**Background**
Pilots who race small camera-guided quadcopters crash often and repair at the trackside. They buy a bare frame and fit their own motors, boards, battery and camera. We need such a racing quadcopter frame for the 210 class. The class name is nominal, and motor diagonals up to 250 mm are accepted. We are a small sheet-cutting and light-machining workshop. There is no budget for moulds or dies, and one person does the assembly.

**Goals**
- Bare mass at most 135 g.
- Thrust of 10 N at each motor, with no motor seat rising more than 0.5 mm.
- A 300 g payload of battery and recording camera, through 70 m/s² pull-outs and 30 g flat landings. The pilot changes the battery between heats without touching the electronics.
- Damage at one corner is put right in 10 minutes with one hand key, boards left in place. One spare serves any corner.
- 1,500 frames a year, at a works cost below €30.

**Constraints**
- The assembled frame ships in a box 220 × 200 × 55 mm inside.
- Motors: up to 40 g, four M3 screws on the standard 16 × 19 mm cross.
- Propellers: 127 mm diameter, blades sweeping 15 to 30 mm above the motor seat. They must miss every part of the frame by 2 mm.
- Flight boards: 36 mm square, M3 holes on a 30.5 mm square, 28 mm of clear height.
- One speed controller per motor, up to 17 mm wide, close to its motor.
- Flight camera: up to 28 mm wide, at the front, tilted upwards. It is held by two 1.5 mm side plates, sold separately and cut to suit the frame.
- Video antenna: socket with a 1/4-36 thread.
- Used outdoors, in dust and wet grass.

**Design reasoning**

**What the propellers leave for the body**

The propellers set the plan. Each disc has a radius of 63.5 mm, and the body must pass between the discs while still holding a 28 mm camera. I put the front standoffs 29.5 mm apart, 74 mm ahead of centre. The camera sits behind them and looks out through the 24.5 mm between their faces.

A true X on a 220 mm diagonal puts each front motor 63.1 mm from its standoff. With a 2.5 mm standoff radius, the blade strikes by 2.9 mm. A true X would need a diagonal of about 233 mm, with longer and heavier arms. I therefore turn the arms to 40.7° from the cross axis. The motors then sit at x = ±83.4 and y = ±71.7 mm, and the gap is 68.7 − 63.5 − 2.5 = 2.7 mm. At this angle a literal 210 mm diagonal would still strike by 0.9 mm, so 220 mm it is. The front and rear discs stay 16 mm apart.

**One cross or four arms**

A single cross-shaped plate has the fewest joints. However, one broken corner scraps the whole plate and means stripping the boards. It also needs a blank of about 197 × 173 mm. Four separate arms each fit a strip of about 125 × 33 mm, roughly half the sheet in total. The cost aim and the repair goal both choose separate arms.

The arm is flat, with plain holes right through, so two of the four are the same piece turned over. One spare fits any corner.

**Arms stiff enough for 0.5 mm**

An arm leaves the bottom plate about 32 mm from centre, so thrust acts on a 78 mm lever. The waist is 20 mm wide to carry a 17 mm speed controller. In 4 mm carbon/epoxy at 55 GPa, the rise is 10 × 78³ / (3 × 55,000 × 107) = 0.27 mm. At 3 mm thick it would be 0.64 mm, which fails. Glass/epoxy at about 20 GPa would give 0.74 mm at 4 mm; at 5 mm it would pass, but add over 30 g. Aluminium needs slightly over 3 mm to hold 0.5 mm, and would still add about 25 g over the four arms. Either breaks the mass limit.

The sheet is 3K twill with 0/90 plies, and the fibres run along and across each piece. The shop books it under its phenolic laminate grade. Phenolic itself is far too soft for this frame.

The motor pad is 30 mm across. Its four slots, 3.2 mm wide, follow the body's axes and take the 16 × 19 mm cross either way round.

**Holding the roots without nuts**

The arms lie under a 2 mm bottom plate, three M3 screws to each root. Nuts on the inner screws would sit under the boards, so a trackside repair would mean lifting the electronics. Instead, ten of the twelve screws end in a tapped metal brace on top of the plate, and every arm is undone from below.

Thrust levers the root against the plate's edge. The inner screw, about 25 mm further in, can see 10 × 78 / 25 = 31 N.

The roots are separate, so only the plate and brace carry bending across the centre. If the brace took it all, the two bars beside the inner holes would see 20 N × 78.4 mm / 7.1 mm³ = 220 MPa. That rules out 6061, which yields at about 275 MPa and leaves too little margin. 7075-T6 yields near 500 MPa, and I allow 300. Fatigue at the tapped holes, from repeated throttle, has still to be worked out.

The brace is 3 mm thick, one thread diameter. An M3 × 10 screw passes a 1 mm washer, the 4 mm arm and the 2 mm plate, then ends level with the brace's top. The washer keeps the turning head off the arm's fibres.

**The bay and the battery deck**

A battery between the plates would compete with the boards for height, and changing it would disturb the wiring. It goes on a top plate instead. Standoffs of 35 mm leave 32 mm above the brace for boards. The top plate lies 37 mm above the motor seats, 7 mm over the highest blade.

Two middle standoffs stand on the brace's front tips and are therefore 32 mm long. An M3 × 16 screw holds both the arm and the standoff. The brace's holes there are plain, so the screw draws the standoff down. In a threaded hole it could lock with a gap left between them.

The top plate is 1.5 mm carbon, cut as a ladder. Its longest span, from middle to rear standoffs, is 86 mm, carried by two 5.75 mm rails. A 30 g landing puts 88 N on it. Spread along the span, that gives 88 × 86 / 8 / 4.3 = 220 MPa, against 600 MPa strength. The 70 m/s² pull-out is only 21 N.

A notch 22.5 mm wide lets the tilted camera look up. Both plates carry slots for the camera side plates, with relieved ends so that square tabs seat. The plates stand 31.7 mm apart inside. A 6.5 mm hole at the rear takes the antenna socket.

**Making 1,500 a year without tooling**

All the carbon is drilled and routed from flat sheet in one set-up, with no moulds. That serves the cost aim and asks for inside corners of at least 0.5 mm radius. The brace is drilled, tapped and profiled from 3 mm sheet, underside up, so the thread lead-ins are cut in the same set-up. It is then tumbled and clear anodised, which puts a barrier between aluminium and carbon in wet grass. The standoffs are 6061-T6, turned, tapped at both ends, tumbled and anodised red.

Bought parts are 22 stainless ISO 7380 button-head screws in four lengths, all with a 2 mm key, and 12 aluminium washers.

**Wiring, assembly and repair**

Motor leads run along the arms to the open sides of the bay. The boards fix to the brace's four threaded stack holes.

The brace goes down first, with guide studs in its stack holes. The bottom plate and arms follow over them, then the washers and the ten short arm screws. Next come the middle standoffs with their long screws, the four corner standoffs, and last the top plate. Every screw gets medium threadlocker and 0.7 N·m.

An arm comes off with three screws from below, provided the owner fixes the boards from above. At the front, the middle standoff stays hanging from the top plate.

**Check against the brief**

- **Mass, 135 g:** 113 g by estimate as drawn. Dense sheet could bring about 121 g, and each millimetre added to the bottom plate about 8 g more. To be weighed with the thicker plate.
- **Seat rise, 0.5 mm:** 0.27 mm for the arm alone. The plate and brace also bend across the centre, which could use up the rest. To be worked out with the thicker plate, then tested on a built frame.
- **Payload, pull-out and landing:** met by calculation. The deck sees 220 MPa, and the bottom plate's tail about 115 MPa. With the payload strapped forward, the plate's front sees 44 × 33.3 / 9.3 = 158 MPa. The limit is 600 MPa.
- **Battery change:** met. It straps on top, clear of the boards.
- **Repair:** one spare, met for the arms. Boards left in place: missed whenever a knock bends the brace beneath them. One key is enough if the owner's motor screws also take 2 mm. The 10 minutes are to be tested.
- **Box and class:** met, at 197 × 173 × 47 mm inside 220 × 200 × 55 mm, and a 220 mm diagonal of the 250 mm accepted.
- **Motor pattern, boards and speed controller:** met, with slots 7 to 11 mm out for screws at 8 and 9.5 mm, 32 mm of board height for 28 mm, and a 20 mm arm for 17 mm.
- **Propeller gap, 2 mm:** 2.7 mm at the front standoffs with the arms at their nominal angle. Play in the arm's screw holes could take about 0.7 mm of that, and in the standoff's own hole 0.1 mm. That leaves 1.9 mm, and play of the bottom plate and the motor on their own screws takes a little more: missed at worst. The arms must be turned slightly further from the true X, and the gap is to be tested as the arms are tightened.
- **Camera and antenna:** met, with 31.7 mm between the side plates for a 28 mm camera and a 6.5 mm socket hole for a 6.35 mm thread.
- **Dust:** met, as the frame has no moving parts to jam.
- **Wet grass:** to be tested, chiefly where aluminium meets carbon.
- **€30 and 1,500 a year:** not costed or timed. Nested arms, one arm shape and no moulds serve both. Parts, machine hours and one person's assembly time must be added up before release.

There are five weak spots.

- In plan the top plate clears the propeller discs by only 0.4 mm, so an unusually tall motor would not be safe.
- The bottom plate has only 0.95 mm of carbon outside the ends of the front camera slots, and must be widened there.
- A hard knock on one motor seat may bend the brace well before the arm breaks, and the boards must then come off to change it. Before release the bottom plate must be thickened, with longer screws through it and within the 135 g, until a built frame loaded at one motor seat breaks its arm and leaves the plate whole and the brace straight. The model still has the 2 mm plate and the shorter screws.
- A hand pressed on the middle of the deck with more than 44 N loads it harder than a landing does, so the frame should be held by its arms.
- The standoffs' chamfered ends press on the carbon over only 7.5 mm². A screw pull of 1,170 N gives about 155 MPa there, to be tested.

design.py (build123d, millimetres) builds the pieces and their assembly, and ends with product, the parts list, where each made piece names the folder of its shop programs. Its other words: bodies: what moves as one, the first standing still; joints: a tree, each at 0 in the pose drawn; order: each copy with the way it comes from, and how far; carries: the load of its use; yearly: how many are made in a year; spec: the ratings, loads, sizes and flows of such a product; tools: tool points with their payload.

FILE: design.py
"""The camera bay faces +y."""

from math import asin, cos, radians, sin, sqrt, tan

from build123d import *


# Screws: ISO 7380 M3
THREAD = 3
PITCH = 0.5
TAP_DRILL = THREAD - PITCH
CLEARANCE = 3.2  # ISO 273 close fit
MOUTH_D = 3.4  # 90 degree lead-in of the holes in metal
HEAD_D = 5.7
HEAD_H = 1.65
HEAD_RIM = 0.25
HEAD_CROWN_D = 2.5
TIP_CHAMFER = 0.35
KEY = 2
KEY_DEPTH = 1.1
TOP_SCREW = 6
STANDOFF_SCREW = 8
ARM_SCREW = 10  # takes all of the brace's thread; its chamfered tip ends level with the top
LONG_ARM_SCREW = 16
WASHER_D = 6  # stock aluminium washer, which keeps the turning head off the arm's fibres
WASHER_T = 1

# Thicknesses
ARM_T = 4
BOTTOM_T = 2
BRACE_T = 3
TOP_T = 1.5
BAY_H = 35

# Hole pattern, right half
STACK = 30.5  # standard flight controller pattern, 30.5 x 30.5 M3
BAR_Y = 4.7
INNER_HOLE = (5, BAR_Y)
OUTER_HOLE = (22, BAR_Y)
STACK_HOLE = (STACK / 2, STACK / 2)
TIP_HOLE = (16.5, 24.2)
FRONT_POST = (14.75, 74)
REAR_POST = (14.25, -62)

# Arm
DIAGONAL = 220
REACH = DIAGONAL / 2
ARM_ANGLE = 40.7  # from the cross axis
PAD_D = 30
WAIST = 20
FLANK_R = 225
SHAFT_HOLE = 7
MOTOR_SLOT_W = CLEARANCE
MOTOR_SLOT_FROM = 7  # radii; they take the standard 16 x 19 M3 motor cross either way round
MOTOR_SLOT_TO = 11
SEAM = 0.3  # between neighbouring roots
SHOULDER = 8  # the root's face that runs flush with the bottom plate
SHOULDER_R = 8
ROOT_R = 1.5

# Bottom plate
BOTTOM_FRONT = 78.5
BOTTOM_MID_W = 53
BOTTOM_FRONT_W = 37.5
BOTTOM_REAR_W = 35.5
BULGE_R = 85
FRONT_BLEND_R = 90
REAR_BLEND_R = 80
BOTTOM_CORNER_R = 3
TAIL_BLEND_R = 6
WINDOW = (20, 10)
WINDOW_Y = 51
WINDOW_PITCH = 14
WINDOWS = 3
CROSS_Y = -38.5
CROSS_SIZE = 24
CROSS_RIB = 2.3
CROSS_HUB = 7.5
SHARP_R = 0.5

# Slots for the tabs of 1.5 mm camera plates, in both body plates
TAB_SLOT = (1.7, 6)
TAB_RELIEF = (2.4, 1)
TAB_X = 16.6
TAB_YS = (43.2, 65.8)

# Ears that swell the plates' edges round a screw
REAR_EAR_R = 4.3
MID_EAR_R = 3.1
EAR_BLEND_R = 1.5

# Top plate
TOP_FRONT = 78.5
TOP_REAR = -79.5
TOP_W = 35.5
TOP_BAY_W = 39
BAY_FLARE = (26.5, 30.5)  # from the narrow to the wide part
FLARE_R = 6
TAIL_R = 55
TAIL_CORNER_R = 3
NOSE_R = 5
PRONG_R = 2
NOTCH_W = 22.5
NOTCH_Y = 61
BAY_WINDOW = (24.5, 14)
BAY_WINDOW_Y = 43.7
STRAP_SLOT = (27.5, 3)
STRAP_PITCH = 25.5
BARREL = (24, 10.5)
BARREL_END = 7.5
BARREL_FIRST_Y = 15.5
BARREL_PITCH = 12.6
BARRELS = 5
BARREL_REAR_Y = -51
TAIL_WINDOW = (16, 8)
TAIL_WINDOW_Y = -64.5
ANTENNA = (-8.5, -74)
ANTENNA_D = 6.5  # SMA bulkhead socket, 1/4-36
CORNER_R = 1

# Brace
BAR_W = 5.2
WEB_W = 7.5
BRACE_NOTCH_D = 3
BRACE_NOTCH_Y = 6.5
BRACE_CORNER_R = 1
NOTCH_BLEND_R = 0.5

# Standoffs
POST_D = 5
POST_CHAMFER = 0.2
POST_THREAD = 8
POST_DRILLED = 11
DRILL_POINT = 118
SHORT_POST = BAY_H - BRACE_T

# Levels: the frame stands on the heads of its arm screws
Z_HEADS = HEAD_H
Z_ARM = Z_HEADS + WASHER_T
Z_BOTTOM = Z_ARM + ARM_T
Z_DECK = Z_BOTTOM + BOTTOM_T
Z_BRACE_TOP = Z_DECK + BRACE_T
Z_TOP = Z_DECK + BAY_H
Z_ROOF = Z_TOP + TOP_T


def both_sides(*points):
    return [(side * x, y) for x, y in points for side in (1, -1)]


def all_quarters(*points):
    return [(x, end * y) for end in (1, -1) for x, y in both_sides(*points)]


def along_arm(point):
    """A point of the frame in the arm's own axes."""
    turned = Vector(point).rotate(Axis.Z, -ARM_ANGLE)
    return turned.X, turned.Y


def nearest(sketch, points):
    """The sketch's corners that lie nearest to the points."""
    return [sketch.vertices().sort_by_distance((*point, 0))[0] for point in points]


def ear_reach(post, radius, width):
    """Half the length of edge that an ear takes up on a plate of that width."""
    return sqrt(radius**2 - (width / 2 - post[0]) ** 2)


BOTTOM_REAR = REAR_POST[1] - REAR_EAR_R
ROOT_HOLES = [INNER_HOLE, OUTER_HOLE, STACK_HOLE, TIP_HOLE]
STACK_HOLES = all_quarters(STACK_HOLE)
ARM_HOLES = [along_arm(hole) for hole in ROOT_HOLES]
LONG_POSTS = both_sides(FRONT_POST, REAR_POST)
SHORT_POSTS = both_sides(TIP_HOLE)
ARM_SCREWS = [hole for hole in all_quarters(INNER_HOLE, OUTER_HOLE, TIP_HOLE) if hole not in SHORT_POSTS]
BRACE_THREADS = ARM_SCREWS + STACK_HOLES
TAB_SLOTS = both_sides(*[(TAB_X, y) for y in TAB_YS])
BARREL_YS = [BARREL_FIRST_Y - k * BARREL_PITCH for k in range(BARRELS)] + [BARREL_REAR_Y]
MOTORS = all_quarters((REACH * cos(radians(ARM_ANGLE)), REACH * sin(radians(ARM_ANGLE))))


def tab_slot():
    """A slot with a relief at each end, so that a square tab seats."""
    with BuildSketch() as slot:
        Rectangle(TAB_SLOT[0], TAB_SLOT[1] - TAB_RELIEF[1])
        with GridLocations(0, TAB_SLOT[1] - TAB_RELIEF[1], 1, 2):
            SlotOverall(*TAB_RELIEF)
    return slot.sketch


def barrel_slot():
    """A lightening slot with bowed long sides."""
    x, y = BARREL[0] / 2, BARREL_END / 2
    with BuildSketch() as slot:
        with BuildLine():
            for side in (1, -1):
                ThreePointArc((-x, side * y), (0, side * BARREL[1] / 2), (x, side * y))
                Line((side * x, -y), (side * x, y))
        make_face()
        fillet(slot.vertices(), CORNER_R)
    return slot.sketch


def cross_opening():
    """Four windows that leave an X with a square hub."""
    with BuildSketch() as opening:
        Rectangle(CROSS_SIZE, CROSS_SIZE)
        Rectangle(CROSS_HUB, CROSS_HUB, mode=Mode.SUBTRACT)
        for angle in (45, -45):
            Rectangle(2 * CROSS_SIZE, CROSS_RIB, rotation=angle, mode=Mode.SUBTRACT)
        fillet(opening.vertices(), SHARP_R)
    return opening.sketch


def make_arm():
    """Along x from the frame's centre. The left front and right rear arms are this piece turned over."""
    flank_y = WAIST / 2 + FLANK_R
    blend = asin(flank_y / (FLANK_R + PAD_D / 2))  # where each flank runs into the pad
    waist_x = REACH - (FLANK_R + PAD_D / 2) * cos(blend)
    pad_x, pad_y = REACH - PAD_D / 2 * cos(blend), PAD_D / 2 * sin(blend)
    root_y = flank_y - sqrt(FLANK_R**2 - waist_x**2)
    frame_axes = Rot(0, 0, -ARM_ANGLE)
    with BuildPart() as arm:
        with BuildSketch() as outline:
            with BuildLine():
                for side in (1, -1):
                    ThreePointArc((0, side * root_y), (waist_x, side * WAIST / 2), (pad_x, side * pad_y))
                ThreePointArc((pad_x, pad_y), (REACH + PAD_D / 2, 0), (pad_x, -pad_y))
                Line((0, root_y), (0, -root_y))
            make_face()
            # The root fills one quarter under the brace, a seam away from its two neighbours
            with Locations(frame_axes):
                Rectangle(BOTTOM_MID_W / 2, SHOULDER, align=Align.MIN)
                with Locations((SEAM / 2, SEAM / 2)):
                    Rectangle(DIAGONAL, DIAGONAL, align=Align.MIN, mode=Mode.INTERSECT)
            fillet(nearest(outline, [along_arm((BOTTOM_MID_W / 2, SHOULDER / 2))]), SHOULDER_R)
            fillet(nearest(outline, [(0, 0)]), ROOT_R)
        extrude(amount=ARM_T)
        with BuildSketch():
            with Locations((REACH, 0)):
                Circle(SHAFT_HOLE / 2)
                with PolarLocations((MOTOR_SLOT_FROM + MOTOR_SLOT_TO) / 2, 4, start_angle=-ARM_ANGLE):
                    SlotCenterToCenter(MOTOR_SLOT_TO - MOTOR_SLOT_FROM, MOTOR_SLOT_W)
        extrude(amount=ARM_T, mode=Mode.SUBTRACT)
        with Locations(*ARM_HOLES):  # three screws and a way for the stack screw
            Hole(CLEARANCE / 2)
    return arm.part


def make_bottom_plate():
    """Clamped between the arms and the brace."""
    tab, cross = tab_slot(), cross_opening()
    bulge_x = BULGE_R - BOTTOM_MID_W / 2

    def bulge_end(width):
        return sqrt(BULGE_R**2 - (bulge_x + width / 2) ** 2)

    with BuildPart() as plate:
        with BuildSketch() as outline:
            with BuildLine():
                for side in (1, -1):
                    ThreePointArc((0, -bulge_end(0)), (side * BOTTOM_MID_W / 2, 0), (0, bulge_end(0)))
            make_face()
            Rectangle(BOTTOM_FRONT_W, BOTTOM_FRONT, align=(Align.CENTER, Align.MIN))
            Rectangle(BOTTOM_REAR_W, -REAR_POST[1], align=(Align.CENTER, Align.MAX))
            with Locations((0, REAR_POST[1])):
                SlotCenterToCenter(2 * REAR_POST[0], 2 * REAR_EAR_R)
            fillet(nearest(outline, both_sides((BOTTOM_FRONT_W / 2, bulge_end(BOTTOM_FRONT_W)))), FRONT_BLEND_R)
            fillet(nearest(outline, both_sides((BOTTOM_REAR_W / 2, -bulge_end(BOTTOM_REAR_W)))), REAR_BLEND_R)
            fillet(nearest(outline, both_sides((BOTTOM_FRONT_W / 2, BOTTOM_FRONT))), BOTTOM_CORNER_R)
            fillet(nearest(outline, both_sides((BOTTOM_REAR_W / 2, REAR_POST[1] + ear_reach(REAR_POST, REAR_EAR_R, BOTTOM_REAR_W)))), TAIL_BLEND_R)
        extrude(amount=BOTTOM_T)
        with BuildSketch() as openings:
            with Locations((0, WINDOW_Y)), GridLocations(0, WINDOW_PITCH, 1, WINDOWS):
                RectangleRounded(*WINDOW, SHARP_R)
            with Locations((0, CROSS_Y)):
                add(cross)
            with Locations(*TAB_SLOTS):
                add(tab)
        extrude(openings.sketch, amount=BOTTOM_T, dir=(0, 0, 1), mode=Mode.SUBTRACT)
        with Locations(*ARM_SCREWS, *STACK_HOLES, *SHORT_POSTS, *LONG_POSTS):
            Hole(CLEARANCE / 2)
    return plate.part


def make_top_plate():
    """The battery deck: a ladder, with a notch over the camera bay."""
    tab, barrel = tab_slot(), barrel_slot()
    tail_y = TOP_REAR + TAIL_R - sqrt(TAIL_R**2 - (TOP_W / 2) ** 2)
    flare = [(TOP_W / 2, BAY_FLARE[0]), (TOP_BAY_W / 2, BAY_FLARE[1])]
    nose, prong, notch = (TOP_BAY_W / 2, TOP_FRONT), (NOTCH_W / 2, TOP_FRONT), (NOTCH_W / 2, NOTCH_Y)
    with BuildPart() as plate:
        with BuildSketch() as outline:
            with BuildLine():
                Polyline((TOP_W / 2, tail_y), *flare, nose, prong, notch, (0, NOTCH_Y))
                mirror(about=Plane.YZ)
                ThreePointArc((-TOP_W / 2, tail_y), (0, TOP_REAR), (TOP_W / 2, tail_y))
            make_face()
            for corner, radius in ((flare[1], FLARE_R), (nose, NOSE_R), (prong, PRONG_R), (notch, CORNER_R), ((TOP_W / 2, tail_y), TAIL_CORNER_R)):
                fillet(nearest(outline, both_sides(corner)), radius)
            for post, radius in ((REAR_POST, REAR_EAR_R), (TIP_HOLE, MID_EAR_R)):
                with Locations(*both_sides(post)):
                    Circle(radius)
                ends = [(TOP_W / 2, post[1] + way * ear_reach(post, radius, TOP_W)) for way in (1, -1)]
                fillet(nearest(outline, both_sides(*ends)), EAR_BLEND_R)
        extrude(amount=TOP_T)
        with BuildSketch() as openings:
            with Locations((0, BAY_WINDOW_Y)):
                RectangleRounded(*BAY_WINDOW, CORNER_R)
                with GridLocations(0, STRAP_PITCH, 1, 2):
                    RectangleRounded(*STRAP_SLOT, CORNER_R)
            with Locations(*[(0, y) for y in BARREL_YS]):
                add(barrel)
            with Locations((0, TAIL_WINDOW_Y)):
                RectangleRounded(*TAIL_WINDOW, CORNER_R)
            with Locations(*TAB_SLOTS):
                add(tab)
        extrude(openings.sketch, amount=TOP_T, dir=(0, 0, 1), mode=Mode.SUBTRACT)
        with Locations(ANTENNA):
            Hole(ANTENNA_D / 2)
        with Locations(*LONG_POSTS, *SHORT_POSTS):
            Hole(CLEARANCE / 2)
    return plate.part


def make_brace():
    """The spider: two cross bars on a web, and four cranked legs. It is flat, and bears on the bottom plate all round each screw."""
    edge_y = BAR_Y + BAR_W / 2
    with BuildPart() as brace:
        with BuildSketch() as outline:
            with GridLocations(0, 2 * BAR_Y, 1, 2):
                SlotCenterToCenter(2 * OUTER_HOLE[0], BAR_W)
            gap = 2 * BAR_Y - BAR_W
            Rectangle(WEB_W + gap, 2 * BAR_Y)
            with GridLocations(WEB_W + gap, 0, 2, 1):
                Circle(gap / 2, mode=Mode.SUBTRACT)
            for start, end in ((OUTER_HOLE, STACK_HOLE), (STACK_HOLE, TIP_HOLE)):
                for a, b in zip(all_quarters(start), all_quarters(end)):
                    SlotCenterPoint((Vector(a) + Vector(b)) / 2, b, BAR_W)
            armpit, knee = (OUTER_HOLE[0] - BAR_W, edge_y), (STACK_HOLE[0] + BAR_W / 2, STACK_HOLE[1])
            fillet(nearest(outline, all_quarters(armpit, knee)), BRACE_CORNER_R)
            with GridLocations(0, 2 * BRACE_NOTCH_Y + BRACE_NOTCH_D, 1, 2):
                SlotCenterToCenter(BRACE_NOTCH_D, BRACE_NOTCH_D, rotation=90, mode=Mode.SUBTRACT)
            fillet(nearest(outline, all_quarters((BRACE_NOTCH_D / 2, edge_y))), NOTCH_BLEND_R)
        extrude(amount=BRACE_T)
        # Led in from below. The front tips are plain, so that the long screws draw the standoffs down on the brace
        for holes, size in ((BRACE_THREADS, THREAD), (SHORT_POSTS, CLEARANCE)):
            with Locations(*[Location((x, y, 0), (180, 0, 0)) for x, y in holes]):
                CounterSinkHole(size / 2, MOUTH_D / 2, BRACE_T, counter_sink_angle=90)
    return brace.part


def standoff(length):
    """A round post, tapped M3 from both ends."""
    mouth = (MOUTH_D - THREAD) / 2
    point = TAP_DRILL / 2 / tan(radians(DRILL_POINT / 2))
    with BuildPart() as post:
        Cylinder(POST_D / 2, length, align=(Align.CENTER, Align.CENTER, Align.MIN))
        chamfer(post.edges().filter_by(GeomType.CIRCLE), POST_CHAMFER)
        for end, way in ((0, 1), (length, -1)):
            hole = [(0, 0), (MOUTH_D / 2, 0), (THREAD / 2, mouth), (THREAD / 2, POST_THREAD), (TAP_DRILL / 2, POST_THREAD), (TAP_DRILL / 2, POST_DRILLED), (0, POST_DRILLED + point)]
            with BuildSketch(Plane.XZ):
                with BuildLine():
                    Polyline([(r, end + way * depth) for r, depth in hole], close=True)
                make_face()
            revolve(axis=Axis.Z, mode=Mode.SUBTRACT)
    return post.part


def make_standoff():
    return standoff(BAY_H)


def make_short_standoff():
    return standoff(SHORT_POST)


def make_screw(length):
    """ISO 7380 M3 button head; the shank points down from the bearing face."""
    with BuildPart() as screw:
        with BuildSketch(Plane.XZ):
            with BuildLine():
                Polyline((HEAD_CROWN_D / 2, HEAD_H), (0, HEAD_H), (0, -length), (THREAD / 2, -length), (THREAD / 2, 0), (HEAD_D / 2, 0), (HEAD_D / 2, HEAD_RIM))
                RadiusArc((HEAD_CROWN_D / 2, HEAD_H), (HEAD_D / 2, HEAD_RIM), HEAD_D / 2)
            make_face()
        revolve(axis=Axis.Z)
        chamfer(screw.edges().filter_by(GeomType.CIRCLE).sort_by(Axis.Z)[0], TIP_CHAMFER)
        with BuildSketch(Plane.XY.offset(HEAD_H)):
            RegularPolygon(KEY / 2, 6, major_radius=False)
        extrude(amount=-KEY_DEPTH, mode=Mode.SUBTRACT)
    return screw.part


def make_washer():
    with BuildPart() as washer:
        Cylinder(WASHER_D / 2, WASHER_T, align=(Align.CENTER, Align.CENTER, Align.MIN))
        Hole(CLEARANCE / 2)
    return washer.part


if __name__ == "__main__":
    arm, bottom_plate, top_plate, brace = make_arm(), make_bottom_plate(), make_top_plate(), make_brace()
    long_post, short_post, washer = make_standoff(), make_short_standoff(), make_washer()
    top_screw, standoff_screw, arm_screw, long_arm_screw = (make_screw(length) for length in (TOP_SCREW, STANDOFF_SCREW, ARM_SCREW, LONG_ARM_SCREW))
    over = Rot(180, 0, 0)
    assembly = Compound(children=[
        Location((0, 0, Z_BOTTOM)) * bottom_plate,  # Bottom plate-1
        Location((0, 0, Z_DECK)) * brace,  # Brace-1
        Location((0, 0, Z_ARM), ARM_ANGLE) * arm,  # Arm-1
        Location((0, 0, Z_BOTTOM), 180 - ARM_ANGLE) * over * arm,  # Arm-2
        Location((0, 0, Z_ARM), 180 + ARM_ANGLE) * arm,  # Arm-3
        Location((0, 0, Z_BOTTOM), -ARM_ANGLE) * over * arm,  # Arm-4
        *[Location((x, y, Z_HEADS)) * washer for x, y in ARM_SCREWS + SHORT_POSTS],  # Washer
        *[Location((x, y, Z_HEADS)) * over * arm_screw for x, y in ARM_SCREWS],  # Arm screw
        *[Location((x, y, Z_HEADS)) * over * long_arm_screw for x, y in SHORT_POSTS],  # Long arm screw
        *[Location((x, y, Z_DECK)) * long_post for x, y in LONG_POSTS],  # Standoff
        *[Location((x, y, Z_BRACE_TOP)) * short_post for x, y in SHORT_POSTS],  # Short standoff
        *[Location((x, y, Z_BOTTOM)) * over * standoff_screw for x, y in LONG_POSTS],  # Standoff screw
        Location((0, 0, Z_TOP)) * top_plate,  # Top plate-1
        *[Location((x, y, Z_ROOF)) * top_screw for x, y in LONG_POSTS + SHORT_POSTS],  # Top screw
    ])

CARBON_SHEET = "3K twill carbon/epoxy sheet, 0/90 plies, 55 GPa and 600 MPa in bending"  # lay-up
LAMINATE = "phenolic laminate"  # the shop's nearest grade, under which the 3K twill carbon/epoxy sheet is booked; phenolic itself is not fit to fly
BRACE_ALLOY = "aluminium 7075-T6"
POST_ALLOY = "aluminium 6061-T6"
SATIN_CARBON, GLOSS_CARBON = "#2b2e32 plastic", "#202424 plastic"  # woven carbon under clear resin
RED = "#a8121c anodised"


def copies(name, count):
    return [f"{name}-{k + 1}" for k in range(count)]


UP, DOWN = [0, 0, 1], [0, 0, -1]
THRUST = 10  # N, of a 2205 motor with a 5 inch propeller
PAYLOAD_KG = 0.3  # battery and recording camera on the top plate
PULL_OUT = 70  # m/s2, at full thrust

product = {
    "name": "Carbon racing quadcopter frame",
    "yearly": 1500,
    "pieces": {
        "Arm": {"folder": "arm", "material": LAMINATE, "finish": SATIN_CARBON},
        "Bottom plate": {"folder": "bottom_plate", "material": LAMINATE, "finish": GLOSS_CARBON},
        "Top plate": {"folder": "top_plate", "material": LAMINATE, "finish": GLOSS_CARBON},
        "Brace": {"folder": "brace", "material": BRACE_ALLOY, "finish": "aluminium"},
        "Standoff": {"folder": "standoff", "material": POST_ALLOY, "finish": RED},
        "Short standoff": {"folder": "short_standoff", "material": POST_ALLOY, "finish": RED},
        "Top screw": {"bought": f"ISO7380 M3x{TOP_SCREW}", "finish": "stainless steel"},
        "Standoff screw": {"bought": f"ISO7380 M3x{STANDOFF_SCREW}", "finish": "stainless steel"},
        "Arm screw": {"bought": f"ISO7380 M3x{ARM_SCREW}", "finish": "stainless steel"},
        "Long arm screw": {"bought": f"ISO7380 M3x{LONG_ARM_SCREW}", "finish": "stainless steel"},
        "Washer": {"bought": f"anodised aluminium washer M3, {CLEARANCE} x {WASHER_D} x {WASHER_T}", "material": POST_ALLOY, "finish": "aluminium"},
    },
    # The frame is rigid and carries no electrics: its owner fits the motors, boards and battery
    "bodies": {"frame": ["Bottom plate-1"]},
    "joints": [],
    # Built upside down until the top plate goes on; guide studs in the brace's stack holes line up the plate and the arms until the screws are in.
    # The washers lie on the upturned arms, and each standoff is held while its screw starts; every screw takes medium threadlocker and 0.7 N m
    "order": [
        {"put": ["Brace-1"]},
        {"put": ["Bottom plate-1"], "from": DOWN, "travel": 20},
        *[{"put": [name], "from": DOWN, "travel": 20} for name in copies("Arm", 4)],
        {"put": copies("Washer", len(ARM_SCREWS + SHORT_POSTS)), "from": DOWN, "travel": 20},
        {"put": copies("Arm screw", len(ARM_SCREWS)), "from": DOWN, "travel": 20},
        {"put": copies("Short standoff", len(SHORT_POSTS)), "from": UP, "travel": 20},
        {"put": copies("Long arm screw", len(SHORT_POSTS)), "from": DOWN, "travel": 25},
        {"put": copies("Standoff", len(LONG_POSTS)), "from": UP, "travel": 20},
        {"put": copies("Standoff screw", len(LONG_POSTS)), "from": DOWN, "travel": 20},
        {"put": ["Top plate-1"], "from": UP, "travel": 20},
        {"put": copies("Top screw", len(LONG_POSTS + SHORT_POSTS)), "from": UP, "travel": 20},
    ],
    "tools": [{"on": "Top plate-1", "at": [0, 0, Z_ROOF], "payload_kg": PAYLOAD_KG}],
    "carries": [{"on": ["Top plate-1"], "newtons": PAYLOAD_KG * PULL_OUT}],
    "spec": {
        "grams": 113,
        "size": [197, 173, 47],
        "mates": [["Brace-1", f"holes {STACK}"]],
        "loads": [{"on": arm, "newtons": THRUST, "way": UP, "at": [x, y, Z_BOTTOM]} for arm, (x, y) in zip(("Arm-1", "Arm-2", "Arm-4", "Arm-3"), MOTORS)],
    },
}
